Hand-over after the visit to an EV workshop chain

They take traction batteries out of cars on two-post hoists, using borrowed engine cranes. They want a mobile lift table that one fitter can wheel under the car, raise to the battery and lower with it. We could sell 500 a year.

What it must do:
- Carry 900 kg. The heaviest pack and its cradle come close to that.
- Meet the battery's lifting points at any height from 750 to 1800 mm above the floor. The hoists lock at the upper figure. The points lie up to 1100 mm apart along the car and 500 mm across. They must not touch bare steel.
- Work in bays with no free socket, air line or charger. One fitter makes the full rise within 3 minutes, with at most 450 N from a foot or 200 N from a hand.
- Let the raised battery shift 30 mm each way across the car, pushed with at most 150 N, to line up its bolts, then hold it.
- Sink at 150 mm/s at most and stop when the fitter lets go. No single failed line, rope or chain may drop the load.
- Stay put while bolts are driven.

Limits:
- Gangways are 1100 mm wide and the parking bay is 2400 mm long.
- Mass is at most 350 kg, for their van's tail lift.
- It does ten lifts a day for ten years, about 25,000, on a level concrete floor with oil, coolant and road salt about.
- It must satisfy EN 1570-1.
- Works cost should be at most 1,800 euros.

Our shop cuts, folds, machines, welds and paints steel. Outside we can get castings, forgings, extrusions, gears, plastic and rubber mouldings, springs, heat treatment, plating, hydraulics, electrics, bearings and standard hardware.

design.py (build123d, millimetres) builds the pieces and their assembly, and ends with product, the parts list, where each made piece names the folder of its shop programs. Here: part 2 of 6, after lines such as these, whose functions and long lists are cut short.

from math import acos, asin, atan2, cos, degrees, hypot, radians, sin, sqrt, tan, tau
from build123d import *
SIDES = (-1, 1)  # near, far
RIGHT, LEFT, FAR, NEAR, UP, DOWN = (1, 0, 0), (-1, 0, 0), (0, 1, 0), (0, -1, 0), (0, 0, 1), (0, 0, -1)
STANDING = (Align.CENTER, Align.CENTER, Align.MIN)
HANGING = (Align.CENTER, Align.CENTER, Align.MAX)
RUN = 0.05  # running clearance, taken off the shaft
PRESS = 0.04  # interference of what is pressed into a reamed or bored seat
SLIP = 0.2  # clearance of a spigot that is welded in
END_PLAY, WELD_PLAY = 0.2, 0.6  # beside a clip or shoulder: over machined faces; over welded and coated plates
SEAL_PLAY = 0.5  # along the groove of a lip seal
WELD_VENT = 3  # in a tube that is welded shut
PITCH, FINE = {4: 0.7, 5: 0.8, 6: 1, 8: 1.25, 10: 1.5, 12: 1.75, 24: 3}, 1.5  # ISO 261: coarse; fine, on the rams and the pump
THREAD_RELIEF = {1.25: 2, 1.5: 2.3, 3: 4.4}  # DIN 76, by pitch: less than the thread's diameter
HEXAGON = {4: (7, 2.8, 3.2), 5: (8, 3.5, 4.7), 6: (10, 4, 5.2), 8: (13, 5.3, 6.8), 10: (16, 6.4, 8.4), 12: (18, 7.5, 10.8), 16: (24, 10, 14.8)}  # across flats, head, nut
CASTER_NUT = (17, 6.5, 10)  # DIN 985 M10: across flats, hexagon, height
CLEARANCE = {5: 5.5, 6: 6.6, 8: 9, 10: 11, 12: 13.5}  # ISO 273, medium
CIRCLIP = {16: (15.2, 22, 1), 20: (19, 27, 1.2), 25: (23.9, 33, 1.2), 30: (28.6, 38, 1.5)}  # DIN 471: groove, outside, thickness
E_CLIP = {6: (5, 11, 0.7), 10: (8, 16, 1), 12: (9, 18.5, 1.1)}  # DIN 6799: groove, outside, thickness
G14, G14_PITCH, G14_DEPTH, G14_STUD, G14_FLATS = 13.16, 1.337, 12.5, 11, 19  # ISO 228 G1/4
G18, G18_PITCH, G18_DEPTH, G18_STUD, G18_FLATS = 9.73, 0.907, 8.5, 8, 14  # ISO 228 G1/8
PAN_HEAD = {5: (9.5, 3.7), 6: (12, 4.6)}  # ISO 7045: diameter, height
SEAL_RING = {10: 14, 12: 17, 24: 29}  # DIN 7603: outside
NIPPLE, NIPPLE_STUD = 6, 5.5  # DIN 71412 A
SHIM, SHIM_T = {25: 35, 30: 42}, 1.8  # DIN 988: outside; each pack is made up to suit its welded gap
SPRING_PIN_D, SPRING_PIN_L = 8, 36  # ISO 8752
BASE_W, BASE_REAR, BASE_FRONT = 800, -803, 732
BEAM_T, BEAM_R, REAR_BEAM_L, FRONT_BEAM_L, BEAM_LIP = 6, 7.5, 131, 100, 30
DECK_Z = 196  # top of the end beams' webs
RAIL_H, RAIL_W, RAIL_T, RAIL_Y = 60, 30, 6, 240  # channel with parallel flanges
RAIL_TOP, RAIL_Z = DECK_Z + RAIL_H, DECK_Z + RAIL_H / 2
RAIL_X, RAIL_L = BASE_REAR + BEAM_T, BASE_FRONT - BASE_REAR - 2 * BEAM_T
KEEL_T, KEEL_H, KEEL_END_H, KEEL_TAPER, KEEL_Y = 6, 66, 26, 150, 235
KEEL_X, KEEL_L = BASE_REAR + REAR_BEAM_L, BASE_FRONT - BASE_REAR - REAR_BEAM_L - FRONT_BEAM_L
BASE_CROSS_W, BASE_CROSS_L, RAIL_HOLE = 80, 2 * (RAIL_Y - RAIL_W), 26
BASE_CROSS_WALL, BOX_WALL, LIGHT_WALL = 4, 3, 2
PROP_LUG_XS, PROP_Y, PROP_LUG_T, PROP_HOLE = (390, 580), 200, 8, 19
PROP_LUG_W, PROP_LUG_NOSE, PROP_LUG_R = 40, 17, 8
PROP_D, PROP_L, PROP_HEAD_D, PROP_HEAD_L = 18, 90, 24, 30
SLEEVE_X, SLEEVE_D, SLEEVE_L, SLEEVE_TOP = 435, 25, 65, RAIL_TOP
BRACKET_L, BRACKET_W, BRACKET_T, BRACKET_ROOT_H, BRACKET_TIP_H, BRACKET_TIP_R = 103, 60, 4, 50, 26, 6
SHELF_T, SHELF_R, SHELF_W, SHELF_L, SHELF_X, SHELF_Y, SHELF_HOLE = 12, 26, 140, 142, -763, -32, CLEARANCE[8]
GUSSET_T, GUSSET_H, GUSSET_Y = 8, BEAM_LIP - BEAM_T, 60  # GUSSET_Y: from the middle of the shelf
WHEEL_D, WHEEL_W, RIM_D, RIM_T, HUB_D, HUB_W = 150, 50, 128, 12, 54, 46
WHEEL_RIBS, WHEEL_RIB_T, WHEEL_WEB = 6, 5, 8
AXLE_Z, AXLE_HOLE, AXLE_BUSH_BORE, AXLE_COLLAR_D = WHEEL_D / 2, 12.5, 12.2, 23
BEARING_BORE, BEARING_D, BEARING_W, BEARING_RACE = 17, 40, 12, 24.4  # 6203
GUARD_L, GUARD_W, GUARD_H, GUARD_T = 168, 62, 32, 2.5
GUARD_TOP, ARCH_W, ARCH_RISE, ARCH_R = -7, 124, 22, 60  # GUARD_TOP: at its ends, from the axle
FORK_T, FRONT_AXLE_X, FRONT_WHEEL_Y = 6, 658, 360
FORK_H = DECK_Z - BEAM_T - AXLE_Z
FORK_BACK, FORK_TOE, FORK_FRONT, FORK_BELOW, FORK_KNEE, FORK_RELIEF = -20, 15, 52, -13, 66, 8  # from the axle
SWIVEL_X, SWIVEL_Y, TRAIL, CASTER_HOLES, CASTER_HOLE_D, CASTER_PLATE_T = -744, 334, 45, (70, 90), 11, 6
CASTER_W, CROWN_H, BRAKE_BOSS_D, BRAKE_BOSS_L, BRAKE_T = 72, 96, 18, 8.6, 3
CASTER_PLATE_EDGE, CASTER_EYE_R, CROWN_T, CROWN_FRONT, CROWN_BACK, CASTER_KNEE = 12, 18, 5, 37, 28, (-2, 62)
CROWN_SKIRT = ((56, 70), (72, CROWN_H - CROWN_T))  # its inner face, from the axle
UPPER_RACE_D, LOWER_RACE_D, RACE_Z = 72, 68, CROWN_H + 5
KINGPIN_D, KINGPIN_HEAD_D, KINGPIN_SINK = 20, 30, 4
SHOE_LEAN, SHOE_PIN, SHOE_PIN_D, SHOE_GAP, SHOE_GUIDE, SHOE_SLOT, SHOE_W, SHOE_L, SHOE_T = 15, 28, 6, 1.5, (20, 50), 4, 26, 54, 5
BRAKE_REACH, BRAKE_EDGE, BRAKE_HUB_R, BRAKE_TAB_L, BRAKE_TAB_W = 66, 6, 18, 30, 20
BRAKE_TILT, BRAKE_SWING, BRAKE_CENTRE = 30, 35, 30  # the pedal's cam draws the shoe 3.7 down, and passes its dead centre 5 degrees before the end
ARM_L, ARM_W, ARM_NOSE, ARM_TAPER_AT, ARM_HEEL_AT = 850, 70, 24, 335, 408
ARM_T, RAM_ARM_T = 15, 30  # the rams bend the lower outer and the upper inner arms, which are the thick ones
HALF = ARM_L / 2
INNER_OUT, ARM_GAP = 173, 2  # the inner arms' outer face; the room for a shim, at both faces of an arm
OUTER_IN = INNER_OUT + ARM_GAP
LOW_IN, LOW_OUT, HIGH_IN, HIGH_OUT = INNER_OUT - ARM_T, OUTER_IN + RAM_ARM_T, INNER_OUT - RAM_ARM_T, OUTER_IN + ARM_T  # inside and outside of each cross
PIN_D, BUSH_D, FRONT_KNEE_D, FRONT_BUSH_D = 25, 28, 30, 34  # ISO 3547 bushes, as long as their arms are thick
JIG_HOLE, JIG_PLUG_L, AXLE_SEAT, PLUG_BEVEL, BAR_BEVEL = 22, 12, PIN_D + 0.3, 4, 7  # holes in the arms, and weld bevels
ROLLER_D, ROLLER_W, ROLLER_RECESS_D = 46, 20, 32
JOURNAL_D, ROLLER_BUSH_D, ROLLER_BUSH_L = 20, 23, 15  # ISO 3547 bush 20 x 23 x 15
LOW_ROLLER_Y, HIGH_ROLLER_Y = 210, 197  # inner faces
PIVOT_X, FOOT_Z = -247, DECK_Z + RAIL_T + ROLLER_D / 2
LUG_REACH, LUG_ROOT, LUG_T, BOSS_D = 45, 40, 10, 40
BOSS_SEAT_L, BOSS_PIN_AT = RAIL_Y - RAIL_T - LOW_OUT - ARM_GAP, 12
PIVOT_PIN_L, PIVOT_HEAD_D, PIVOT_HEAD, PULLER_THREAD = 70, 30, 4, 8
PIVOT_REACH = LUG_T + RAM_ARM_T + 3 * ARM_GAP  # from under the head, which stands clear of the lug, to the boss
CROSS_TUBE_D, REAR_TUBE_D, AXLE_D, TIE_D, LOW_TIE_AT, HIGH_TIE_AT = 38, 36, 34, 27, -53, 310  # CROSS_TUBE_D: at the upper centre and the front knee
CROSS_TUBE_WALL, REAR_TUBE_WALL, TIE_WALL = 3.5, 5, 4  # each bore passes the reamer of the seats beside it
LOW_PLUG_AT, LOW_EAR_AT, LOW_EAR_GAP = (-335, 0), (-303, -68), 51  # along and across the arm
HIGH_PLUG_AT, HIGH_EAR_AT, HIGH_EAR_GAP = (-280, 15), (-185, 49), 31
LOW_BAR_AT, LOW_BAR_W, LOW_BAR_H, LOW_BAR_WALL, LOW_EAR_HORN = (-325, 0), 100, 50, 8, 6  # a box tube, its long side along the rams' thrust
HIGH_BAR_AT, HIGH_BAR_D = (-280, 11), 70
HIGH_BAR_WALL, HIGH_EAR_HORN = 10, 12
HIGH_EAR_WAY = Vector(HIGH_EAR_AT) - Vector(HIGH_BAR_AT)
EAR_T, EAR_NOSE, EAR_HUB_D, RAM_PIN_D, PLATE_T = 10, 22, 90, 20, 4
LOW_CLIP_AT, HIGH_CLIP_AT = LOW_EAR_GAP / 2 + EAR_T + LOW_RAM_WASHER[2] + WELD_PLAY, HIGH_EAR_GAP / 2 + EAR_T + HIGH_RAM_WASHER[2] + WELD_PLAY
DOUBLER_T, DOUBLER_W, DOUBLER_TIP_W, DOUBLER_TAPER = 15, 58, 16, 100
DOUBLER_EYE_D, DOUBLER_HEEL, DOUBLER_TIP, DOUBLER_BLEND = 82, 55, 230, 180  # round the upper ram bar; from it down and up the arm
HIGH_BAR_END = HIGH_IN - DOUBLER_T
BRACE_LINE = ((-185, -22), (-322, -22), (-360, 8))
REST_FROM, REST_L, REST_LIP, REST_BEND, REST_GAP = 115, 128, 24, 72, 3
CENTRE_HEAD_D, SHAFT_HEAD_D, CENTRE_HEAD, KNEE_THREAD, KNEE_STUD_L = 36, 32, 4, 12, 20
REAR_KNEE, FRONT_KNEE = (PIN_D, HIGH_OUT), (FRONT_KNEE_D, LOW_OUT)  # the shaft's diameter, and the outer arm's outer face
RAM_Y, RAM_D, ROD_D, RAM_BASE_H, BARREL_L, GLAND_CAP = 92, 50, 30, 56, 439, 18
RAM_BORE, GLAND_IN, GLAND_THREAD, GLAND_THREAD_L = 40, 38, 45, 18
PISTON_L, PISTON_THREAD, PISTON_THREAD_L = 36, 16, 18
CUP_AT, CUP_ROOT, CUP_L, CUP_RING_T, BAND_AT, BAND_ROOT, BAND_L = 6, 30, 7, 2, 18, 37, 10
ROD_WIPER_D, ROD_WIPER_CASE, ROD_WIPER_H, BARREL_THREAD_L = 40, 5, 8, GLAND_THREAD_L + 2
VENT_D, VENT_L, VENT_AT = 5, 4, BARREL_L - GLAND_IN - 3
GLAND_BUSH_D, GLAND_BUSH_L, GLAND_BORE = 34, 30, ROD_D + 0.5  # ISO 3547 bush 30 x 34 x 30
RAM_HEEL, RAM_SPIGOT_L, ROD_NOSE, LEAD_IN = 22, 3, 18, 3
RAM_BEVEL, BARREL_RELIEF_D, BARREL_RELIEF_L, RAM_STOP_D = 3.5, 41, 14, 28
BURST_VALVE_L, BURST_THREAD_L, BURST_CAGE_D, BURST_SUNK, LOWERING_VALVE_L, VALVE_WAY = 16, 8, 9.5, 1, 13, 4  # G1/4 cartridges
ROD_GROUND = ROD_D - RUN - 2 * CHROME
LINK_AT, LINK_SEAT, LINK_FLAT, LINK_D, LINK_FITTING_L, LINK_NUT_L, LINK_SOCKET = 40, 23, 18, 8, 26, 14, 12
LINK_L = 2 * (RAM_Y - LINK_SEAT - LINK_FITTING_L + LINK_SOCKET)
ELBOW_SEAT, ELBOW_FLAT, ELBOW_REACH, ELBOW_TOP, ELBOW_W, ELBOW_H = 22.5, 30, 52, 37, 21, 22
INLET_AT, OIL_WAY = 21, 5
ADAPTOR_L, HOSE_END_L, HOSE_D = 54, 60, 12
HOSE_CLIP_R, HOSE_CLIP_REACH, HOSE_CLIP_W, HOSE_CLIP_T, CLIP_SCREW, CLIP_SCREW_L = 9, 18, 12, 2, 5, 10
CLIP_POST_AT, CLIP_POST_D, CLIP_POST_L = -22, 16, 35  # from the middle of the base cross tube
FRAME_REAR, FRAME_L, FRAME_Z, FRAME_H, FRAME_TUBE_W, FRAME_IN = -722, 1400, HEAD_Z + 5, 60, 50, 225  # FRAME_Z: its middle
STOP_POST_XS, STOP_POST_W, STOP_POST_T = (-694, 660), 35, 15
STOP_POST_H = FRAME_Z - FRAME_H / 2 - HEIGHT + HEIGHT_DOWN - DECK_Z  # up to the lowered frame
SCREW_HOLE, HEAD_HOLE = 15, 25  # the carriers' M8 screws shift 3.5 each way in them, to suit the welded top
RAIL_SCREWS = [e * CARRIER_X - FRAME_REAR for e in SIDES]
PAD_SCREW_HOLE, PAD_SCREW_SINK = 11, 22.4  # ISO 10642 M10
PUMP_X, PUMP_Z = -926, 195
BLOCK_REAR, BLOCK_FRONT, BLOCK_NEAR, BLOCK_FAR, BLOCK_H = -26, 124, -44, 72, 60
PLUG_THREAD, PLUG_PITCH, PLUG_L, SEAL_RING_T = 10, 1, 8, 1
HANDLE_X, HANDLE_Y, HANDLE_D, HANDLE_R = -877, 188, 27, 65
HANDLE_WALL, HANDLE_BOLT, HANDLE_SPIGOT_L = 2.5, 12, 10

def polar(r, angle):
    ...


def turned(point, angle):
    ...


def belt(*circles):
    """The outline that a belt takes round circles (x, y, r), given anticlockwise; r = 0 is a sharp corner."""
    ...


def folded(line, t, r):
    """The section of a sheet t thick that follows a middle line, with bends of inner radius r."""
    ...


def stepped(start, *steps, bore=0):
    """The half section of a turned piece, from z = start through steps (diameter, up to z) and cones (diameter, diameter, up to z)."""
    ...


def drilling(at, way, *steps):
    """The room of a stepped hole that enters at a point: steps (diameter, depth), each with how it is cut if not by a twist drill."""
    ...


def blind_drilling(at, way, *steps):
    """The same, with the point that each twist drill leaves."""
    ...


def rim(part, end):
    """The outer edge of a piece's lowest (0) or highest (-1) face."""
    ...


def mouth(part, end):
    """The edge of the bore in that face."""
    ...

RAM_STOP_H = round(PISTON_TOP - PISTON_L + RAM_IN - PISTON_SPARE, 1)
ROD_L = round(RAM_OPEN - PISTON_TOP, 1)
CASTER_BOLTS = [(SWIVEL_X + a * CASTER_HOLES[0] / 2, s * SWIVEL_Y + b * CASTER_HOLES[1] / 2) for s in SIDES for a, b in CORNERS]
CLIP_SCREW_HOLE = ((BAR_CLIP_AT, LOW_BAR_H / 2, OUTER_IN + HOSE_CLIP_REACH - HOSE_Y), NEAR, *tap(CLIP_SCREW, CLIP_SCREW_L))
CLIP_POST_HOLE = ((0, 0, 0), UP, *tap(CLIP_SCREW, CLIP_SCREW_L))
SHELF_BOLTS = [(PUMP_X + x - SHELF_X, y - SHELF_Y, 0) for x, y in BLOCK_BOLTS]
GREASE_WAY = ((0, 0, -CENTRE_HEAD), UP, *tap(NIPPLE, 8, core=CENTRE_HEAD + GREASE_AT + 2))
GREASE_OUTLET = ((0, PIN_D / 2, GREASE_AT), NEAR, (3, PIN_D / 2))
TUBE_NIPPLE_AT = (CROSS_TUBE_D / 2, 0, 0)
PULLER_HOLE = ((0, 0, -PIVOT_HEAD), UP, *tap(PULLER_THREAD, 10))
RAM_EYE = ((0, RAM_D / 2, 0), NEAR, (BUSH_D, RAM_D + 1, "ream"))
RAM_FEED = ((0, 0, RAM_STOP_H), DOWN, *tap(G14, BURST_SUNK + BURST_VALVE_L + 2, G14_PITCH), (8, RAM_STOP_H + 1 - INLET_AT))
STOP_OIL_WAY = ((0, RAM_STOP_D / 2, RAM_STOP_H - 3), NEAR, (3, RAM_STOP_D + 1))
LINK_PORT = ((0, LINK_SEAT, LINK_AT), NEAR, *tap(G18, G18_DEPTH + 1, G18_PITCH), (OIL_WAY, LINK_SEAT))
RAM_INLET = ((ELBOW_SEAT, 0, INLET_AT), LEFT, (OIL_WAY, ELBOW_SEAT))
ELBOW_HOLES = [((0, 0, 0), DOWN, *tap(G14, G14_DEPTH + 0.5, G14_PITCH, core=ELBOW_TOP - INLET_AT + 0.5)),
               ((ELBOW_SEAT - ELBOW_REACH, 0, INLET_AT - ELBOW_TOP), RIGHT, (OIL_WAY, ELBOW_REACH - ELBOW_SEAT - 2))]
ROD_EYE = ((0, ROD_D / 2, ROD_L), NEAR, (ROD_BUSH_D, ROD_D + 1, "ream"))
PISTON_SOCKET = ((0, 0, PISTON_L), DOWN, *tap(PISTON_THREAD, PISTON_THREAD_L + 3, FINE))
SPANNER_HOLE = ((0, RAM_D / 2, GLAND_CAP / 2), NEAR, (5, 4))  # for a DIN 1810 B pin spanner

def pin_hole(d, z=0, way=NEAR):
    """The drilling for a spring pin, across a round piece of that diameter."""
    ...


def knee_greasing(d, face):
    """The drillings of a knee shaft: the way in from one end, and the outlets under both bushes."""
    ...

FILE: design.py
# ---------------------------------------------------------------- Standard parts and stock


def make_ring(bore, outside, length):
    """A washer, shim, bush, bearing ring, round tube or coil spring."""
    with BuildPart() as part:
        revolve(stepped(0, (outside, length), bore=bore), Axis.Z)
    return part.part


def make_shim(shaft):
    return make_ring(shaft + 0.1, SHIM[shaft], SHIM_T)


def make_spring_pin():
    """ISO 8752, about its middle, a little larger than its hole."""
    with BuildPart() as part:
        revolve(stepped(-SPRING_PIN_L / 2, (SPRING_PIN_D + 2 * PRESS, SPRING_PIN_L / 2), bore=SPRING_PIN_D - 3), Axis.Z)
        chamfer(rim(part, 0) + rim(part, -1), 0.6)
        Box(SPRING_PIN_D, 0.6, SPRING_PIN_L, align=(Align.MIN, Align.CENTER, Align.CENTER), mode=Mode.SUBTRACT)
    return part.part


def make_sealing_washer(thread):
    return make_ring(thread + SLIP, SEAL_RING[thread], SEAL_RING_T)


def make_bush(bore, seat, length):
    """A wrapped bush, as large as it is before it is pressed in."""
    with BuildPart() as part:
        revolve(stepped(0, (seat + PRESS, length), bore=bore), Axis.Z)
        chamfer(rim(part, 0) + rim(part, -1), 0.4)
    return part.part


def hexagon(flats, start, height):
    """A hexagon with chamfered corners."""
    corner, edge = flats / sqrt(3), 0.062 * flats
    with BuildPart() as part:
        with BuildSketch(Plane.XY.offset(start)):
            RegularPolygon(corner, 6)
        extrude(amount=height)
        with BuildSketch(Plane.XZ):
            Polygon((0, start), (0.49 * flats, start), (corner + 0.1, start + edge), (corner + 0.1, start + height - edge), (0.49 * flats, start + height), (0, start + height), align=None)
        revolve(axis=Axis.Z, mode=Mode.INTERSECT)
    return part.part


def make_hex_bolt(d, length):
    with BuildPart() as part:
        Cylinder(d / 2, length, align=HANGING)
        chamfer(rim(part, 0), 0.6)
        add(hexagon(HEXAGON[d][0], 0, HEXAGON[d][1]))
    return part.part


def make_nut(d, thin=False, locking=False):
    flats, _, height = HEXAGON[d]
    with BuildPart() as part:
        add(hexagon(flats, 0, d / 2 if thin else height))
        if locking:
            with Locations((0, 0, height)):
                Cone(0.47 * flats, 0.4 * flats, 0.3 * d, align=STANDING)
        Hole(d / 2)
    return part.part


def make_caster_nut():
    """A low lock nut, which the swivel's crown passes under."""
    flats, body, height = CASTER_NUT
    with BuildPart() as part:
        add(hexagon(flats, 0, body))
        revolve(stepped(body, (flats - 1, flats - 3, height)), Axis.Z)
        Hole(5)
    return part.part


def make_cap_screw(length):
    """ISO 4762 M8."""
    with BuildPart() as part:
        revolve(stepped(-length, (8, 0), (13, 8)), Axis.Z)
        chamfer(rim(part, 0) + rim(part, -1), 0.6)
        with BuildSketch(Plane.XY.offset(8)):
            RegularPolygon(3, 6, major_radius=False)
        extrude(amount=-4.4, mode=Mode.SUBTRACT)
    return part.part


def make_pan_screw(d, length):
    head_d, head_h = PAN_HEAD[d]
    with BuildPart() as part:
        revolve(stepped(-length, (d, 0), (head_d, head_h)), Axis.Z)
        fillet(rim(part, -1), 0.55 * head_h)
        chamfer(rim(part, 0), 0.6)
        with BuildSketch(Plane.XY.offset(head_h)):
            Rectangle(d, d / 5)
            Rectangle(d / 5, d)
        extrude(amount=-head_h / 2, mode=Mode.SUBTRACT)
    return part.part


def make_pad_screw():
    """ISO 10642 M10 x 20."""
    with BuildPart() as part:
        Cylinder(5, 20, align=HANGING)
        Cone(5, PAD_SCREW_SINK / 2, PAD_SCREW_SINK / 2 - 5, align=HANGING)
        chamfer(rim(part, 0), 1)
        with BuildSketch():
            RegularPolygon(3, 6, major_radius=False)
        extrude(amount=-4.4, mode=Mode.SUBTRACT)
    return part.part


def make_set_screw(d, length):
    """ISO 4026."""
    with BuildPart() as part:
        Cylinder(d / 2, length, align=HANGING)
        chamfer(rim(part, 0), min(0.6, 0.12 * d))
        with BuildSketch():
            RegularPolygon(d / 4, 6, major_radius=False)
        extrude(amount=-0.39 * length, mode=Mode.SUBTRACT)
    return part.part


def make_circlip(shaft):
    groove, outside, t = CIRCLIP[shaft]
    with BuildPart() as part:
        with BuildSketch():
            with Locations((0, 0.8)):
                Circle(outside / 2 - 0.8)
            Circle(groove / 2, mode=Mode.SUBTRACT)
            Rectangle(2, outside, align=(Align.CENTER, Align.MIN), mode=Mode.SUBTRACT)
            with Locations(*[(s * 3, groove / 2 + 1.5) for s in SIDES]):
                Circle(0.85, mode=Mode.SUBTRACT)
        extrude(amount=t)
    return part.part


def make_e_clip(shaft):
    groove, outside, t = E_CLIP[shaft]
    with BuildPart() as part:
        with BuildSketch():
            Circle(outside / 2)
            Circle(groove / 2, mode=Mode.SUBTRACT)
            Rectangle(outside, 0.85 * groove, align=(Align.MIN, Align.CENTER), mode=Mode.SUBTRACT)
        extrude(amount=t)
    return part.part


def make_ball(d):
    with BuildPart() as part:
        Sphere(d / 2)
    return part.part


def make_o_ring(bore, cord):
    with BuildPart() as part:
        Torus((bore + cord) / 2, cord / 2)
    return part.part


def make_bar(d, length):
    with BuildPart() as part:
        Cylinder(d / 2, length, align=STANDING)
    return part.part


def make_headed_pin(d, grip):
    """A pin with a flat head under z = 0, and a groove for a DIN 6799 clip beyond its grip."""
    groove, _, t = E_CLIP[d]
    with BuildPart() as part:
        revolve(stepped(-2, (d + 4, 0), (d - RUN, grip), (groove, grip + t + 0.05), (d - RUN, grip + 3)), Axis.Z)
        chamfer(rim(part, 0) + rim(part, -1), 0.5)
    return part.part


def make_box_tube(w, h, length, wall=BOX_WALL, screws=()):
    """Rectangular tube along z. At each of screws an M8 screw passes the upper wall, and its head and washer the lower."""
    with BuildPart() as part:
        with BuildSketch():
            RectangleRounded(w, h, 1.5 * wall)
            RectangleRounded(w - 2 * wall, h - 2 * wall, 0.5 * wall, mode=Mode.SUBTRACT)
        extrude(amount=length)
        for z in screws:
            add(drilling((0, -h / 2, z), FAR, (HEAD_HOLE, h / 2), (SCREW_HOLE, h)), mode=Mode.SUBTRACT)
    return part.part


def vented(tube):
    """A tube along z, with a hole in the middle of its wall at +y for the air that welding heats."""
    with BuildPart() as part:
        add(tube)
        add(drilling(tube.bounding_box().center(), FAR, (WELD_VENT, tube.bounding_box().size.Y)), mode=Mode.SUBTRACT)
    return part.part


def make_channel(h, w, t, length):
    """Channel along z, with its back on x = 0 and its flanges toward +x."""
    with BuildPart() as part:
        with BuildSketch():
            Rectangle(w, h, align=(Align.MIN, Align.CENTER))
            with Locations((t, 0)):
                Rectangle(w, h - 2 * t, align=(Align.MIN, Align.CENTER), mode=Mode.SUBTRACT)
        extrude(amount=length)
    return part.part


def plate(outline, t, holes=()):
    """A flat piece, centred on z = 0, with holes (x, y, diameter)."""
    with BuildPart() as part:
        extrude(outline, t / 2, both=True)
        for x, y, d in holes:
            with Locations((x, y)):
                Hole(d / 2)
    return part.part


def bent(line, radius, d, wall=0):
    """Rod or tube that is bent along a line of corners."""
    with BuildPart() as part:
        with BuildLine() as path:
            FilletPolyline(*line, radius=radius)
        with BuildSketch(Plane(line[0], z_dir=Vector(line[1]) - Vector(line[0]))):
            Circle(d / 2)
            if wall:
                Circle(d / 2 - wall, mode=Mode.SUBTRACT)
        sweep(path=path.wire())
    return part.part


# ---------------------------------------------------------------- Base


def make_near_rail():
    with BuildPart() as part:
        add(make_channel(RAIL_H, RAIL_W, RAIL_T, RAIL_L))
        with BuildSketch(Plane.YZ):  # the lower corners clear the end beams' bends
            with Locations((-RAIL_H / 2, 0), (-RAIL_H / 2, RAIL_L)):
                RegularPolygon(BEAM_R, 4)
        extrude(amount=RAIL_W, mode=Mode.SUBTRACT)
        add(drilling((0, FOOT_Z - RAIL_Z, PIVOT_X - RAIL_X), RIGHT, (RAIL_HOLE, RAIL_T)), mode=Mode.SUBTRACT)
    return part.part


def make_far_rail():
    with BuildPart() as part:
        add(make_near_rail())
        mirror(about=Plane.YZ, mode=Mode.REPLACE)
    return part.part


def end_beam(length, holes=()):
    """A Z fold: the upright's back is x = 0, the web's top z = 0."""
    mid = BEAM_T / 2
    with BuildPart() as part:
        extrude(Plane.XZ * folded([(mid, RAIL_H), (mid, -mid), (length - mid, -mid), (length - mid, -BEAM_LIP)], BEAM_T, BEAM_R), BASE_W / 2, both=True)
        for x, y in holes:
            add(drilling((x, y, 0), DOWN, (CASTER_HOLE_D, BEAM_T)), mode=Mode.SUBTRACT)
    return part.part


def make_rear_beam():
    return end_beam(REAR_BEAM_L, [(x - BASE_REAR, y) for x, y in CASTER_BOLTS])


def make_front_beam():
    return end_beam(FRONT_BEAM_L)


def make_keel():
    with BuildPart() as part:
        with BuildSketch():
            Polygon((0, 0), (0, -KEEL_END_H), (KEEL_TAPER, -KEEL_H), (KEEL_L - KEEL_TAPER, -KEEL_H), (KEEL_L, -KEEL_END_H), (KEEL_L, 0), align=None)
        extrude(amount=KEEL_T / 2, both=True)
    return part.part


def make_base_cross_tube():
    return make_box_tube(BASE_CROSS_W, RAIL_H, BASE_CROSS_L, BASE_CROSS_WALL)


def make_clip_post():
    """It holds the hose down under the cross tube, from where it rises to the ram bar in one wide bend."""
    with BuildPart() as part:
        Cylinder(CLIP_POST_D / 2, CLIP_POST_L, align=STANDING)
        add(drilling(*CLIP_POST_HOLE), mode=Mode.SUBTRACT)
    return part.part


def make_pivot_lug():
    return plate(belt((0, 0, ARM_NOSE), (-LUG_REACH, LUG_ROOT / 2, 0), (-LUG_REACH, -LUG_ROOT / 2, 0)), LUG_T, [(0, 0, PIN_D)])


def make_pivot_boss(length):
    """A spring pin through it keeps the pivot pin from turning and from walking out. The reamer runs out in the wider bore behind the seat."""
    with BuildPart() as part:
        revolve(stepped(0, (BOSS_D, length), bore=PIN_D), Axis.Z)
        chamfer(rim(part, 0) + mouth(part, 0), 1)
        for hole in (((0, 0, BOSS_SEAT_L), UP, (RAIL_HOLE, length)), pin_hole(BOSS_D, BOSS_PIN_AT, LEFT)):
            add(drilling(*hole), mode=Mode.SUBTRACT)
    return part.part


def make_base_boss():
    return make_pivot_boss(BOSS_SEAT_L)


def make_prop_lug():
    reach, side = KEEL_Y - KEEL_T / 2 - PROP_Y, PROP_LUG_W / 2
    corners = [(s * (side - PROP_LUG_R), PROP_LUG_R - PROP_LUG_NOSE, PROP_LUG_R) for s in SIDES]
    return plate(belt((side, reach, 0), (-side, reach, 0), *corners), PROP_LUG_T, [(0, 0, PROP_HOLE)])


def make_prop_sleeve():
    return make_ring(PROP_HOLE, SLEEVE_D, SLEEVE_L)


def make_prop_pin():
    """Dropped through a pair of lugs, it blocks the lower axle and props the empty table for service."""
    with BuildPart() as part:
        revolve(stepped(-PROP_L, (PROP_D, 0), (PROP_HEAD_D, PROP_HEAD_L)), Axis.Z)
        chamfer(rim(part, 0) + rim(part, -1), 1.5)
    return part.part


def make_stop_post():
    """It catches the lowered upper frame before the pistons land, so that a dropped load passes the rams by."""
    with BuildPart() as part:
        Box(STOP_POST_T, STOP_POST_W, STOP_POST_H, align=STANDING)
    return part.part


def make_fork_plate():
    """Its upper rear corner clears the front beam's bend."""
    with BuildPart() as part:
        with BuildSketch() as side:
            Polygon((FORK_BACK, FORK_BELOW), (FORK_TOE, FORK_BELOW), (FORK_FRONT, FORK_KNEE), (FORK_FRONT, FORK_H), (FORK_BACK, FORK_H), align=None)
            chamfer(side.vertices().sort_by_distance((FORK_BACK, FORK_H))[0], FORK_RELIEF)
            Circle(AXLE_HOLE / 2, mode=Mode.SUBTRACT)
        extrude(amount=FORK_T / 2, both=True)
    return part.part


def make_handle_bracket():
    """An inverted channel that tapers away from the rear beam at x = 0."""
    side, mid = (BRACKET_W - BRACKET_T) / 2, BRACKET_T / 2
    with BuildPart() as part:
        extrude(Plane.YZ * folded([(-side, -BRACKET_ROOT_H), (-side, -mid), (side, -mid), (side, -BRACKET_ROOT_H)], BRACKET_T, BRACKET_T), BRACKET_L, dir=LEFT)
        with BuildSketch(Plane.XZ) as cheek:
            Polygon((0, 0), (-BRACKET_L, 0), (-BRACKET_L, -BRACKET_TIP_H), (0, -BRACKET_ROOT_H), align=None)
            fillet(cheek.vertices().group_by(Axis.X)[0].sort_by(Axis.Y)[0], BRACKET_TIP_R)
        extrude(amount=BRACKET_W, both=True, mode=Mode.INTERSECT)
        add(drilling((HANDLE_X - BASE_REAR, 0, 0), DOWN, (CLEARANCE[HANDLE_BOLT], BRACKET_T)), mode=Mode.SUBTRACT)
    return part.part


def make_pump_shelf():
    """An angle that hangs under the rear beam."""
    mid, height = SHELF_T / 2, DECK_Z - BEAM_T - PUMP_Z + BLOCK_H
    with BuildPart() as part:
        extrude(Plane.XZ * folded([(-SHELF_L, -mid), (-mid, -mid), (-mid, height)], SHELF_T, SHELF_R), SHELF_W / 2, both=True)
        for at in SHELF_BOLTS:
            add(drilling(at, DOWN, (SHELF_HOLE, SHELF_T)), mode=Mode.SUBTRACT)
    return part.part


def make_shelf_gusset():
    """It leads the pedal's moment from the pump shelf to the rear beam's lip, past the thin web; one corner clears the beam's bend."""
    with BuildPart() as part:
        with BuildSketch() as side:
            Rectangle(KEEL_X - BEAM_T - SHELF_X, GUSSET_H, align=(Align.MIN, Align.MAX))
            chamfer(side.vertices().group_by(Axis.X)[-1].sort_by(Axis.Y)[-1], FORK_RELIEF)
        extrude(amount=GUSSET_T / 2, both=True)
    return part.part


# ---------------------------------------------------------------- Wheels and casters


def make_wheel_centre():
    with BuildPart() as part:
        Cylinder(RIM_D / 2, HUB_W)
        for s in SIDES:
            with BuildSketch(Plane.XY.offset(s * HUB_W / 2)):
                Circle(RIM_D / 2 - RIM_T)
                Circle(HUB_D / 2, mode=Mode.SUBTRACT)
                with PolarLocations(RIM_D / 4, WHEEL_RIBS):
                    Rectangle(RIM_D, WHEEL_RIB_T, mode=Mode.SUBTRACT)
            extrude(amount=-s * (HUB_W - WHEEL_WEB) / 2, mode=Mode.SUBTRACT)
            add(drilling((0, 0, s * HUB_W / 2), (0, 0, -s), (BEARING_D - 0.012, BEARING_W), (BEARING_D - 5, HUB_W)), mode=Mode.SUBTRACT)  # M7 seats
    return part.part


def make_tyre():
    with BuildPart() as part:
        revolve(stepped(-WHEEL_W / 2, (WHEEL_D, WHEEL_W / 2), bore=RIM_D), Axis.Z)
        fillet(rim(part, 0) + rim(part, -1), 6)
    return part.part


def make_axle_bush():
    """Two of them meet in the middle of a wheel and carry its 6203 bearings."""
    with BuildPart() as part:
        revolve(stepped(0, (BEARING_BORE, HUB_W / 2), (AXLE_COLLAR_D, GUARD_W / 2 - GUARD_T), bore=AXLE_BUSH_BORE), Axis.Z)
        chamfer(rim(part, 0), 0.5)
    return part.part


def make_toe_guard():
    """Half of the hoop round a wheel, about the axle."""
    end, side = (GUARD_L - GUARD_T) / 2, (GUARD_W - GUARD_T) / 2
    edge = [(-GUARD_L, GUARD_TOP), (-ARCH_W / 2, GUARD_TOP), (0, GUARD_TOP + ARCH_RISE), (ARCH_W / 2, GUARD_TOP), (GUARD_L, GUARD_TOP)]
    with BuildPart() as part:
        extrude(folded([(-end, 0), (-end, -side), (end, -side), (end, 0)], GUARD_T, GUARD_T), WHEEL_D / 2, both=True)
        with BuildSketch(Plane.XZ) as arch:
            Polygon(*[(x, z - GUARD_H) for x, z in edge], *edge[::-1], align=None)
            fillet(arch.vertices().filter_by_position(Axis.X, -end, end), ARCH_R)
            Circle(AXLE_HOLE / 2, mode=Mode.SUBTRACT)
        extrude(amount=GUARD_W, both=True, mode=Mode.INTERSECT)
    return part.part


def make_caster_plate():
    with BuildPart() as part:
        with BuildSketch():
            RectangleRounded(*[pitch + 2 * CASTER_PLATE_EDGE for pitch in CASTER_HOLES], 10)
            with GridLocations(*CASTER_HOLES, 2, 2):
                Circle(CASTER_HOLE_D / 2, mode=Mode.SUBTRACT)
        extrude(amount=-CASTER_PLATE_T)
        Cylinder(UPPER_RACE_D / 2, FORK_H - RACE_Z, align=HANGING)
        fillet(rim(part, 0), 3)
        add(drilling((0, 0, 0), DOWN, (KINGPIN_HEAD_D + 1, KINGPIN_SINK), (KINGPIN_D + 2 * RUN, FORK_H - RACE_Z)), mode=Mode.SUBTRACT)
    return part.part


def make_caster_fork():
    """About the axle, with the kingpin TRAIL ahead of it and the brake's boss on the near side."""
    with BuildPart() as part:
        extrude(Plane.XZ * belt((0, 0, CASTER_EYE_R), (TRAIL + CROWN_FRONT, CROWN_H, 0), (TRAIL - CROWN_BACK, CROWN_H, 0), (*CASTER_KNEE, 0)), CASTER_W / 2, both=True)
        fillet(part.edges().filter_by(Axis.X).group_by(Axis.Z)[-1], 7)
        with BuildSketch(Plane.XZ):
            Polygon((-CROWN_H, -CROWN_H), (CROWN_H, -CROWN_H), (CROWN_H, CROWN_SKIRT[0][1]), *CROWN_SKIRT, (-CROWN_H, CROWN_H - CROWN_T), align=None)
        extrude(amount=GUARD_W / 2, both=True, mode=Mode.SUBTRACT)
        revolve(Pos(TRAIL, 0, 0) * stepped(CROWN_H - CROWN_T + 1, (LOWER_RACE_D, RACE_Z), (KINGPIN_D, FORK_H - KINGPIN_SINK), (KINGPIN_HEAD_D, FORK_H - 1)), Axis((TRAIL, 0, 0), UP))
        with BuildSketch(Plane.XZ.offset(CASTER_W / 2)):
            Circle(BRAKE_BOSS_D / 2)
            with Locations(turned(SHOE_GUIDE, SHOE_LEAN)):
                Circle(SHOE_PIN_D / 2)
        extrude(amount=BRAKE_BOSS_L)
        add(drilling((0, -CASTER_W, 0), FAR, (AXLE_HOLE, 2 * CASTER_W)), mode=Mode.SUBTRACT)
    return part.part


def make_brake_shoe():
    """A strip that slides beside the fork and is bent over the tread. Drawn 2.2 past touching, it springs and presses with about 900 N."""
    lip = WHEEL_D / 2 + SHOE_GAP
    with BuildPart() as part:
        with BuildSketch():
            add(belt((0, 0, 15), (SHOE_W / 2, lip + SHOE_T, 0), (-SHOE_W / 2, lip + SHOE_T, 0)))
            add(belt((4, SHOE_GUIDE[1], 9), (SHOE_GUIDE[0], SHOE_GUIDE[1] + SHOE_SLOT / 2, 8)))
            with Locations((0, SHOE_SLOT / 2)):
                SlotCenterToCenter(SHOE_SLOT, BRAKE_BOSS_D + SLIP, rotation=90, mode=Mode.SUBTRACT)
                with Locations(SHOE_GUIDE):
                    SlotCenterToCenter(SHOE_SLOT, SHOE_PIN_D + SLIP, rotation=90, mode=Mode.SUBTRACT)
        extrude(amount=SHOE_T)
        with Locations((0, lip + SHOE_T / 2, 0)):
            Box(SHOE_W, SHOE_T, SHOE_L, align=HANGING)
        with Locations((0, SHOE_PIN, SHOE_T)):
            Cylinder(SHOE_PIN_D / 2, BRAKE_T + 1, align=STANDING)
    return part.part


def make_brake_pedal():
    """A rocker on the axle; its straight cam slot draws the shoe down."""
    start = 90 + SHOE_LEAN + BRAKE_TILT
    off = polar(SHOE_PIN, start)
    on = polar(SHOE_PIN * cos(radians(BRAKE_CENTRE)) / cos(radians(BRAKE_SWING - BRAKE_CENTRE)), start - BRAKE_SWING)
    with BuildPart() as part:
        with BuildSketch():
            add(belt((-BRAKE_REACH, -BRAKE_EDGE, 0), (0, 0, BRAKE_HUB_R), (BRAKE_REACH, -BRAKE_EDGE, 0), (BRAKE_REACH, BRAKE_EDGE, 0), (-BRAKE_REACH, BRAKE_EDGE, 0)))
            add(belt((0, 0, BRAKE_HUB_R - 1), *[(*end, SHOE_PIN_D / 2 + BRAKE_EDGE) for end in (on, off)]))
            add(belt(*[(*end, SHOE_PIN_D / 2) for end in (on, off)]), mode=Mode.SUBTRACT)
            Circle((BRAKE_BOSS_D + SLIP) / 2, mode=Mode.SUBTRACT)
        extrude(amount=BRAKE_T)
        with Locations(*[(s * (BRAKE_REACH - BRAKE_TAB_L / 2), BRAKE_EDGE - BRAKE_T / 2, 0) for s in SIDES]):
            Box(BRAKE_TAB_L, BRAKE_T, BRAKE_TAB_W, align=STANDING)
        fillet(part.edges().filter_by(Axis.Y).group_by(Axis.Z)[-1], 5)
    return part.part


# ---------------------------------------------------------------- Scissors


def arm(t, *holes):
    """All eight arms have one outline; x runs from the lower pin to the upper."""
    edge = ARM_W / 2
    outline = belt((ARM_HEEL_AT, -edge, 0), (HALF, 0, ARM_NOSE), (ARM_TAPER_AT, edge, 0), (-ARM_HEEL_AT, edge, 0), (-HALF, 0, ARM_NOSE), (-ARM_TAPER_AT, -edge, 0))
    return plate(outline, t, holes)


def make_lower_outer_arm():
    return arm(RAM_ARM_T, (-HALF, 0, BUSH_D), (*LOW_PLUG_AT, JIG_HOLE), (0, 0, PIN_D), (HALF, 0, FRONT_BUSH_D))


def make_lower_inner_arm():
    return arm(ARM_T, (-HALF, 0, AXLE_SEAT), (0, 0, BUSH_D), (HALF, 0, PIN_D))


def make_upper_outer_arm():
    return arm(ARM_T, (-HALF, 0, BUSH_D), (0, 0, PIN_D), (HALF, 0, AXLE_SEAT))


def make_upper_inner_arm():
    return arm(RAM_ARM_T, (-HALF, 0, FRONT_KNEE_D), (*HIGH_PLUG_AT, JIG_HOLE), (0, 0, BUSH_D), (HALF, 0, BUSH_D))


def make_jig_plug():
    """It fills the hole by which the welding jig holds a thick arm, and is bevelled for its weld."""
    with BuildPart() as part:
        Cylinder((JIG_HOLE - SLIP) / 2, JIG_PLUG_L, align=HANGING)
        chamfer(rim(part, -1), PLUG_BEVEL)
    return part.part

def make_arm_doubler():
    """It carries the upper ram bar's end, strengthens the arm where the rams bend it most, and runs out on the arm's neutral axis."""
    x, edge, tip = HIGH_BAR_AT[0], DOUBLER_W / 2, DOUBLER_TIP_W / 2
    heel, end = x - DOUBLER_HEEL, x + DOUBLER_TIP
    with BuildPart() as part:
        with BuildSketch() as outline:
            add(belt((heel + tip, 0, tip), (*HIGH_BAR_AT, DOUBLER_EYE_D / 2)))
            split(bisect_by=Plane.ZX.offset(-edge))
            add(belt((x, -edge, 0), (end - DOUBLER_TAPER, -edge, 0), (end - tip, 0, tip), (end - DOUBLER_TAPER, edge, 0), (x, edge, 0)))
            fillet(outline.vertices().sort_by_distance((x + DOUBLER_EYE_D / 2, edge))[0], DOUBLER_BLEND)
        extrude(amount=DOUBLER_T / 2, both=True)
        with Locations(HIGH_PLUG_AT):
            Hole(JIG_HOLE / 2)
    return part.part


def make_lower_ram_bar():
    """Fillets of 8 join it to the arms; the hose clip's M5 hole vents it."""
    with BuildPart() as part:
        add(make_box_tube(LOW_BAR_W, LOW_BAR_H, 2 * OUTER_IN, LOW_BAR_WALL))
        add(drilling(*CLIP_SCREW_HOLE), mode=Mode.SUBTRACT)
    return part.part


def make_upper_ram_bar():
    """A thick tube, whose bevelled ends are welded full to the doublers before the ears go on."""
    with BuildPart() as part:
        revolve(stepped(-HIGH_BAR_END, (HIGH_BAR_D, HIGH_BAR_END), bore=HIGH_BAR_D - 2 * HIGH_BAR_WALL), Axis.Z)
        chamfer(rim(part, 0) + rim(part, -1), BAR_BEVEL)
    return vented(part.part)


def make_lower_ram_ear():
    """About the ram bar, whose underside and two corners it cradles."""
    corner, pin = 1.5 * LOW_BAR_WALL, Vector(LOW_EAR_AT) - Vector(LOW_BAR_AT)
    x, y = LOW_BAR_W / 2 - corner, corner - LOW_BAR_H / 2
    with BuildPart() as part:
        with BuildSketch():
            add(belt((x, y, corner + LOW_EAR_HORN), (-x, y, corner + LOW_EAR_HORN), (pin.X, pin.Y, EAR_NOSE)))
            split(bisect_by=Plane.XZ.offset(-y))
            RectangleRounded(LOW_BAR_W + SLIP, LOW_BAR_H, corner, mode=Mode.SUBTRACT)
            with Locations(pin):
                Circle(PIN_D / 2, mode=Mode.SUBTRACT)
        extrude(amount=EAR_T / 2, both=True)
    return part.part


def make_upper_ram_ear():
    """A saddle, x running from the ram bar to the pin. It is set on the welded frame, and welded through from its one bevelled face."""
    seat = HIGH_BAR_D + SLIP
    section = stepped(-EAR_T / 2, (seat, EAR_T / 2 - BAR_BEVEL), (seat, seat + 2 * BAR_BEVEL, EAR_T / 2))
    with BuildPart() as part:
        add(plate(belt((0, 0, EAR_HUB_D / 2), (HIGH_EAR_WAY.length, 0, EAR_NOSE)), EAR_T, [(HIGH_EAR_WAY.length, 0, RAM_PIN_D)]))
        split(bisect_by=Plane.YZ.offset(-HIGH_EAR_HORN))
        revolve(Rot(0, 0, -90) * section, Axis.Z, 180, mode=Mode.SUBTRACT)
        extrude([Rot(0, 0, s * 90) * section for s in SIDES], HIGH_EAR_HORN, dir=LEFT, mode=Mode.SUBTRACT)
    return part.part


def roller_axle(arm_face, roller_face):
    """Welded through two arms; each end has a journal with a DIN 471 groove, and stops short of its roller's outer face."""
    groove, _, clip_t = CIRCLIP[JOURNAL_D]
    clip = roller_face + ROLLER_BUSH_L + END_PLAY
    with BuildPart() as part:
        revolve(stepped(0, (AXLE_D, arm_face), (PIN_D - RUN, roller_face - END_PLAY), (JOURNAL_D - RUN, clip), (groove, clip + clip_t + 0.1), (JOURNAL_D - RUN, clip + 3)), Axis.Z)
        chamfer(rim(part, -1), 0.5)
        mirror(about=Plane.XY)
    return part.part


def make_lower_axle():
    return roller_axle(LOW_IN, LOW_ROLLER_Y)


def make_upper_axle():
    return roller_axle(OUTER_IN, HIGH_ROLLER_Y)


def make_roller():
    """The circlip and the axle's end lie in its recess."""
    with BuildPart() as part:
        revolve(stepped(0, (ROLLER_D, ROLLER_W), bore=ROLLER_BUSH_D), Axis.Z)
        add(drilling((0, 0, ROLLER_W), DOWN, (ROLLER_RECESS_D, ROLLER_W - ROLLER_BUSH_L)), mode=Mode.SUBTRACT)
        chamfer(rim(part, 0) + rim(part, -1), 1)
        chamfer(mouth(part, 0) + mouth(part, -1), 0.5)
    return part.part


def shaft_tube(d, wall, face, hole):
    """It joins two inner arms round a shaft."""
    with BuildPart() as part:
        revolve(stepped(-face, (d, face), bore=d - 2 * wall), Axis.Z)
        add(drilling(*hole), mode=Mode.SUBTRACT)
    return part.part


def make_cross_tube():
    """Grease passes from an M6 nipple along the centre shaft to both bushes."""
    return shaft_tube(CROSS_TUBE_D, CROSS_TUBE_WALL, HIGH_IN, (TUBE_NIPPLE_AT, LEFT, (NIPPLE, CROSS_TUBE_D / 2)))


def make_rear_knee_tube():
    return shaft_tube(REAR_TUBE_D, REAR_TUBE_WALL, LOW_IN, pin_hole(REAR_TUBE_D))


def make_front_knee_tube():
    return shaft_tube(CROSS_TUBE_D, CROSS_TUBE_WALL, HIGH_IN, pin_hole(CROSS_TUBE_D))


def tie_tube(face):
    return vented(make_ring(TIE_D - 2 * TIE_WALL, TIE_D, 2 * face))


def make_lower_tie_tube():
    return tie_tube(LOW_IN)


def make_upper_tie_tube():
    return tie_tube(HIGH_IN)


def make_brace_plate():
    x, y = BRACE_LINE[0]
    with BuildPart() as part:
        extrude(folded([(u - x, v - y) for u, v in BRACE_LINE], PLATE_T, BEAM_R), LOW_IN, both=True)
    return part.part


def make_rest_plate():
    """Ties the upper outer arms. Its face y = 0 stays clear of the lower inner arms when the table is folded."""
    mid, (x, y) = PLATE_T / 2, polar(REST_LIP, REST_BEND)
    with BuildPart() as part:
        extrude(folded([(0, mid), (REST_L, mid), (REST_L + x, mid + y)], PLATE_T, BEAM_R), OUTER_IN, both=True)
    return part.part


def centre_pivot(head_d, seat, grip):
    """Pressed into an outer arm as far as its head; a shim and a DIN 471 circlip lie beyond its grip."""
    groove, _, clip_t = CIRCLIP[PIN_D]
    clip, tight = grip + ARM_GAP, PIN_D + PRESS
    with BuildPart() as part:
        revolve(stepped(-CENTRE_HEAD, (head_d, 0), (tight, seat), (tight, PIN_D - RUN, seat + 1), (PIN_D - RUN, clip), (groove, clip + clip_t + 0.1), (PIN_D - RUN, clip + 4)), Axis.Z)
        chamfer(rim(part, 0), 2)
        chamfer(rim(part, -1), 1)
    return part.part


def make_centre_pin():
    """Grease passes from an M6 nipple to the lower inner arm's bush."""
    with BuildPart() as part:
        add(centre_pivot(CENTRE_HEAD_D, RAM_ARM_T, LOW_OUT - LOW_IN))
        add([blind_drilling(*GREASE_WAY), drilling(*GREASE_OUTLET)], mode=Mode.SUBTRACT)
    return part.part


def make_grease_nipple():
    """DIN 71412 A, M6."""
    with BuildPart() as part:
        revolve(stepped(-NIPPLE_STUD, (NIPPLE, 3), (4.5, 6), (6.5, 10)), Axis.Z)
        fillet(rim(part, -1), 2)
        add(hexagon(7, 0, 3))
    return part.part


def make_centre_shaft():
    """It passes through the whole upper cross from the near side, and is pressed out again from the far."""
    return centre_pivot(SHAFT_HEAD_D, ARM_T, 2 * HIGH_OUT)


def knee_shaft(d, face):
    """A spring pin locks it to the inner frame, so that it turns only in the outer arms' bushes, each greased from an M6 nipple."""
    way, outlets = knee_greasing(d, face)
    with BuildPart() as part:
        revolve(stepped(0, (d - RUN, face + ARM_GAP), (KNEE_THREAD, face + ARM_GAP + KNEE_STUD_L)), Axis.Z)
        chamfer(rim(part, -1), 1.2)
        chamfer(rim(part, -2), 0.5)
        add(blind_drilling(*way), mode=Mode.SUBTRACT)
        mirror(about=Plane.XY)
        for hole in (*outlets, pin_hole(d)):
            add(drilling(*hole), mode=Mode.SUBTRACT)
    return part.part


def make_rear_knee_shaft():
    return knee_shaft(*REAR_KNEE)


def make_front_knee_shaft():
    return knee_shaft(*FRONT_KNEE)


def make_pivot_pin():
    """Its head is tapped M8 for a puller."""
    with BuildPart() as part:
        revolve(stepped(-PIVOT_HEAD, (PIVOT_HEAD_D, 0), (PIN_D - RUN, PIVOT_PIN_L)), Axis.Z)
        chamfer(rim(part, 0) + rim(part, -1), 1.5)
        for hole in (PULLER_HOLE, pin_hole(PIN_D, PIVOT_REACH + BOSS_PIN_AT, LEFT)):
            add(blind_drilling(*hole), mode=Mode.SUBTRACT)
    return part.part


def ram_pin(clip, *middle):
    """A DIN 471 groove lies at clip from the middle, each way."""
    groove, _, clip_t = CIRCLIP[RAM_PIN_D]
    with BuildPart() as part:
        revolve(stepped(0, *middle, (RAM_PIN_D - 2 * RUN, clip), (groove, clip + clip_t + 0.1), (RAM_PIN_D - 2 * RUN, clip + 4)), Axis.Z)
        chamfer(rim(part, -1), 1)
        mirror(about=Plane.XY)
    return part.part


def make_lower_ram_pin():
    """It is thicker between its washers, for a load that is set down hard while the rams hold the table."""
    d, shoulder = PIN_D - 2 * RUN, LOW_EAR_GAP / 2 + EAR_T - END_PLAY
    return ram_pin(LOW_CLIP_AT, (d, shoulder - 0.5), (d, d - 1, shoulder))


def make_upper_ram_pin():
    return ram_pin(HIGH_CLIP_AT)


# ---------------------------------------------------------------- Rams


def make_far_ram_base():
    """Its eye takes two wrapped bushes. Oil comes in by a G1/8 port and rises through a burst valve in the stop below the piston."""
    with BuildPart() as part:
        revolve(stepped(-RAM_HEEL, (RAM_D, RAM_BASE_H), (BARREL_RELIEF_D - SLIP, RAM_BASE_H + RAM_SPIGOT_L), (RAM_STOP_D, RAM_STOP_H)), Axis.Z)
        chamfer(rim(part, 0) + rim(part, 1), RAM_BEVEL)
        chamfer(rim(part, -2) + rim(part, -1), 0.5)
        with Locations((0, LINK_SEAT, LINK_AT)):
            Box(RAM_D, RAM_D, LINK_FLAT, align=(Align.CENTER, Align.MIN, Align.CENTER), mode=Mode.SUBTRACT)
        for hole in (RAM_EYE, RAM_FEED, LINK_PORT, STOP_OIL_WAY):
            add(blind_drilling(*hole), mode=Mode.SUBTRACT)
    return part.part


def make_near_ram_base():
    """As the far one, with a seat and an oil way for the inlet elbow."""
    with BuildPart() as part:
        add(make_far_ram_base())
        with Locations((ELBOW_SEAT, 0, ELBOW_TOP - ELBOW_H / 2)):
            Box(RAM_D, RAM_D, ELBOW_FLAT, align=(Align.MIN, Align.CENTER, Align.CENTER), mode=Mode.SUBTRACT)
        add(blind_drilling(*RAM_INLET), mode=Mode.SUBTRACT)
    return part.part


def make_inlet_elbow():
    """About its G1/4 port."""
    back, side = ELBOW_SEAT - ELBOW_REACH, ELBOW_W / 2
    with BuildPart() as part:
        extrude(belt((0, 0, side), (back, side, 0), (back, -side, 0)), ELBOW_H, dir=DOWN)
        for hole in ELBOW_HOLES:
            add(blind_drilling(*hole), mode=Mode.SUBTRACT)
    return part.part


def make_barrel():
    """The piston seal passes clear of the M45 x 1.5 thread and is led into the bore by a cone. The foot is bevelled for a V weld
    on the base's spigot, and relieved inside as far as the weld shrinks it."""
    core, thread = GLAND_THREAD - FINE, BARREL_L - BARREL_THREAD_L
    with BuildPart() as part:
        revolve(stepped(0, (RAM_D, BARREL_L), bore=RAM_BORE), Axis.Z)
        chamfer(rim(part, 0), RAM_BEVEL)
        Cylinder(BARREL_RELIEF_D / 2, BARREL_RELIEF_L, align=STANDING, mode=Mode.SUBTRACT)
        revolve(stepped(thread - 8, (RAM_BORE, core, thread - 3), (core, thread), (GLAND_THREAD, BARREL_L)), Axis.Z, mode=Mode.SUBTRACT)
        add(drilling((0, 0, VENT_AT), FAR, (VENT_D, RAM_D)), mode=Mode.SUBTRACT)  # M5 for the rod side's breather
    return part.part


def make_breather():
    """A slotted plug of sintered bronze, M5."""
    with BuildPart() as part:
        Cylinder(VENT_D / 2, VENT_L, align=HANGING)
        chamfer(rim(part, 0), 0.4)
        Box(0.8, VENT_D, 1, align=HANGING, mode=Mode.SUBTRACT)
    return part.part


def make_gland():
    """It takes the rod's guide bush and wiper from above, and its nose stops the piston."""
    with BuildPart() as part:
        revolve(stepped(-GLAND_IN, (RAM_BORE - 2 * RUN, -GLAND_THREAD_L), (GLAND_THREAD, -2 * FINE),
                        (GLAND_THREAD - THREAD_RELIEF[FINE], 0), (RAM_D, GLAND_CAP), bore=GLAND_BORE), Axis.Z)
        chamfer(rim(part, 0) + rim(part, 1) + rim(part, -1), 1)
        add(drilling((0, 0, GLAND_CAP), DOWN, (ROD_WIPER_D, ROD_WIPER_CASE), (GLAND_BUSH_D, ROD_WIPER_CASE + GLAND_BUSH_L)), mode=Mode.SUBTRACT)
        chamfer(mouth(part, 0) + mouth(part, -2) + mouth(part, -1), 0.5)
        add(blind_drilling(*SPANNER_HOLE), mode=Mode.SUBTRACT)
    return part.part


def make_piston_rod():
    with BuildPart() as part:
        revolve(stepped(-PISTON_THREAD_L, (PISTON_THREAD, -2 * FINE), (PISTON_THREAD - THREAD_RELIEF[FINE], 0),
                        (ROD_D - 2, ROD_GROUND, LEAD_IN), (ROD_GROUND, ROD_L + ROD_NOSE)), Axis.Z)
        chamfer(rim(part, 0) + rim(part, -1), 1)
        add(drilling(*ROD_EYE), mode=Mode.SUBTRACT)
    return part.part


def make_piston():
    """The seal slides over its nose, and a support ring and a DIN 471 circlip keep it there."""
    groove, _, clip_t = CIRCLIP[CUP_ROOT]
    land, clip = RAM_BORE - 0.4, CUP_AT - CUP_RING_T
    with BuildPart() as part:
        revolve(stepped(0, (CUP_ROOT, clip - clip_t - 0.1), (groove, clip), (CUP_ROOT, CUP_AT + SEAL_PLAY + CUP_L), (land, BAND_AT), (BAND_ROOT, BAND_AT + BAND_L), (land, PISTON_L)), Axis.Z)
        chamfer(rim(part, 0) + rim(part, -1), 1)
        add(blind_drilling(*PISTON_SOCKET), mode=Mode.SUBTRACT)
    return part.part


def make_seal_ring():
    return make_ring(CUP_ROOT + 0.1, RAM_BORE - 2, CUP_RING_T)


def make_wear_ring():
    with BuildPart() as part:
        revolve(stepped(0, (RAM_BORE - RUN, BAND_L), bore=BAND_ROOT), Axis.Z, 355)
    return part.part


def make_u_cup(root, face, length):
    """A lip seal that opens toward -z: it sits on the diameter root, and its lip is drawn into the diameter face."""
    a, b = root / 2, face / 2
    lip = 0.12 * (b - a)
    with BuildPart() as part:
        with BuildSketch(Plane.XZ):
            Polygon((a, 0), (a + 2 * lip, 0), ((a + b) / 2, 0.55 * length), (b - lip, 0), (b + lip, 0), (b + lip, length / 3), (b, length), (a, length), align=None)
        revolve(axis=Axis.Z)
    return part.part


def make_wiper(rod, seat, case, height):
    """Its lip points to +z and is drawn into the rod; the steel case that is pressed into the seat is drawn in one with it."""
    a, b = rod / 2, (seat + PRESS) / 2
    with BuildPart() as part:
        with BuildSketch(Plane.XZ):
            Polygon((a + 0.4, 0), (b, 0), (b, case), ((a + b) / 2, case), (a + 0.6, height), (a - 0.2, height), (a + 0.4, case - 1), align=None)
        revolve(axis=Axis.Z)
    return part.part


def make_link_fitting():
    """ISO 8434-1 stud coupling, G1/8 to tube 8."""
    with BuildPart() as part:
        revolve(stepped(-G18_STUD, (G18, 0), (12, LINK_FITTING_L)), Axis.Z)
        add(hexagon(G18_FLATS, 0, 7))
        add(hexagon(G18_FLATS, LINK_FITTING_L - LINK_NUT_L, LINK_NUT_L))
        add(drilling((0, 0, LINK_FITTING_L), DOWN, (LINK_D, LINK_SOCKET), (OIL_WAY, 2 * LINK_FITTING_L)), mode=Mode.SUBTRACT)
    return part.part


def make_link_pipe():
    return make_ring(OIL_WAY, LINK_D, LINK_L)


def make_burst_valve():
    """G1/4 cartridge. The one at the inlet sees both rams' flow, so it shuts first if the hose fails, and the rams go on sharing the load.
    The one in each ram shuts if the link pipe fails. Disc and spring are left out."""
    with BuildPart() as part:
        revolve(stepped(0, (G14, BURST_THREAD_L), (BURST_CAGE_D, BURST_VALVE_L), bore=OIL_WAY), Axis.Z)
        chamfer(rim(part, 0) + rim(part, -1), 0.5)
    return part.part


def make_inlet_adaptor():
    """The sleeve of a hose burst valve, G1/4 male to female."""
    with BuildPart() as part:
        revolve(stepped(-G14_STUD, (G14, 0), (17, ADAPTOR_L)), Axis.Z)
        add(hexagon(G14_FLATS, 0, 14))
        add(hexagon(G14_FLATS, 24, 12))
        add(drilling((0, 0, ADAPTOR_L), DOWN, (G14, G14_DEPTH + BURST_VALVE_L + 2), (OIL_WAY, 2 * ADAPTOR_L)), mode=Mode.SUBTRACT)
    return part.part


def make_hose_end():
    """G1/4 swivel stud with its crimped ferrule."""
    with BuildPart() as part:
        revolve(stepped(-G14_STUD, (G14, 0), (12, HOSE_END_L - 30), (17, HOSE_END_L)), Axis.Z)
        chamfer(rim(part, -1) + rim(part, -2), 1)
        add(hexagon(G14_FLATS, 0, 12))
        Hole(OIL_WAY / 2)
    return part.part


def make_hose_clip():
    """A cushioned P clip about the hose, which runs along z."""
    with BuildPart() as part:
        with BuildSketch():
            Circle(HOSE_CLIP_R)
            with Locations((0, HOSE_CLIP_R)):
                Rectangle(HOSE_CLIP_REACH + 8, HOSE_CLIP_T, align=(Align.MIN, Align.MAX))
            Circle(HOSE_D / 2, mode=Mode.SUBTRACT)
        extrude(amount=HOSE_CLIP_W / 2, both=True)
        add(drilling((HOSE_CLIP_REACH, 0, 0), FAR, (CLEARANCE[CLIP_SCREW], HOSE_D)), mode=Mode.SUBTRACT)
    return part.part


# ---------------------------------------------------------------- Upper frame and top


def make_frame_rail():
    return make_box_tube(FRAME_TUBE_W, FRAME_H, FRAME_L, screws=RAIL_SCREWS)
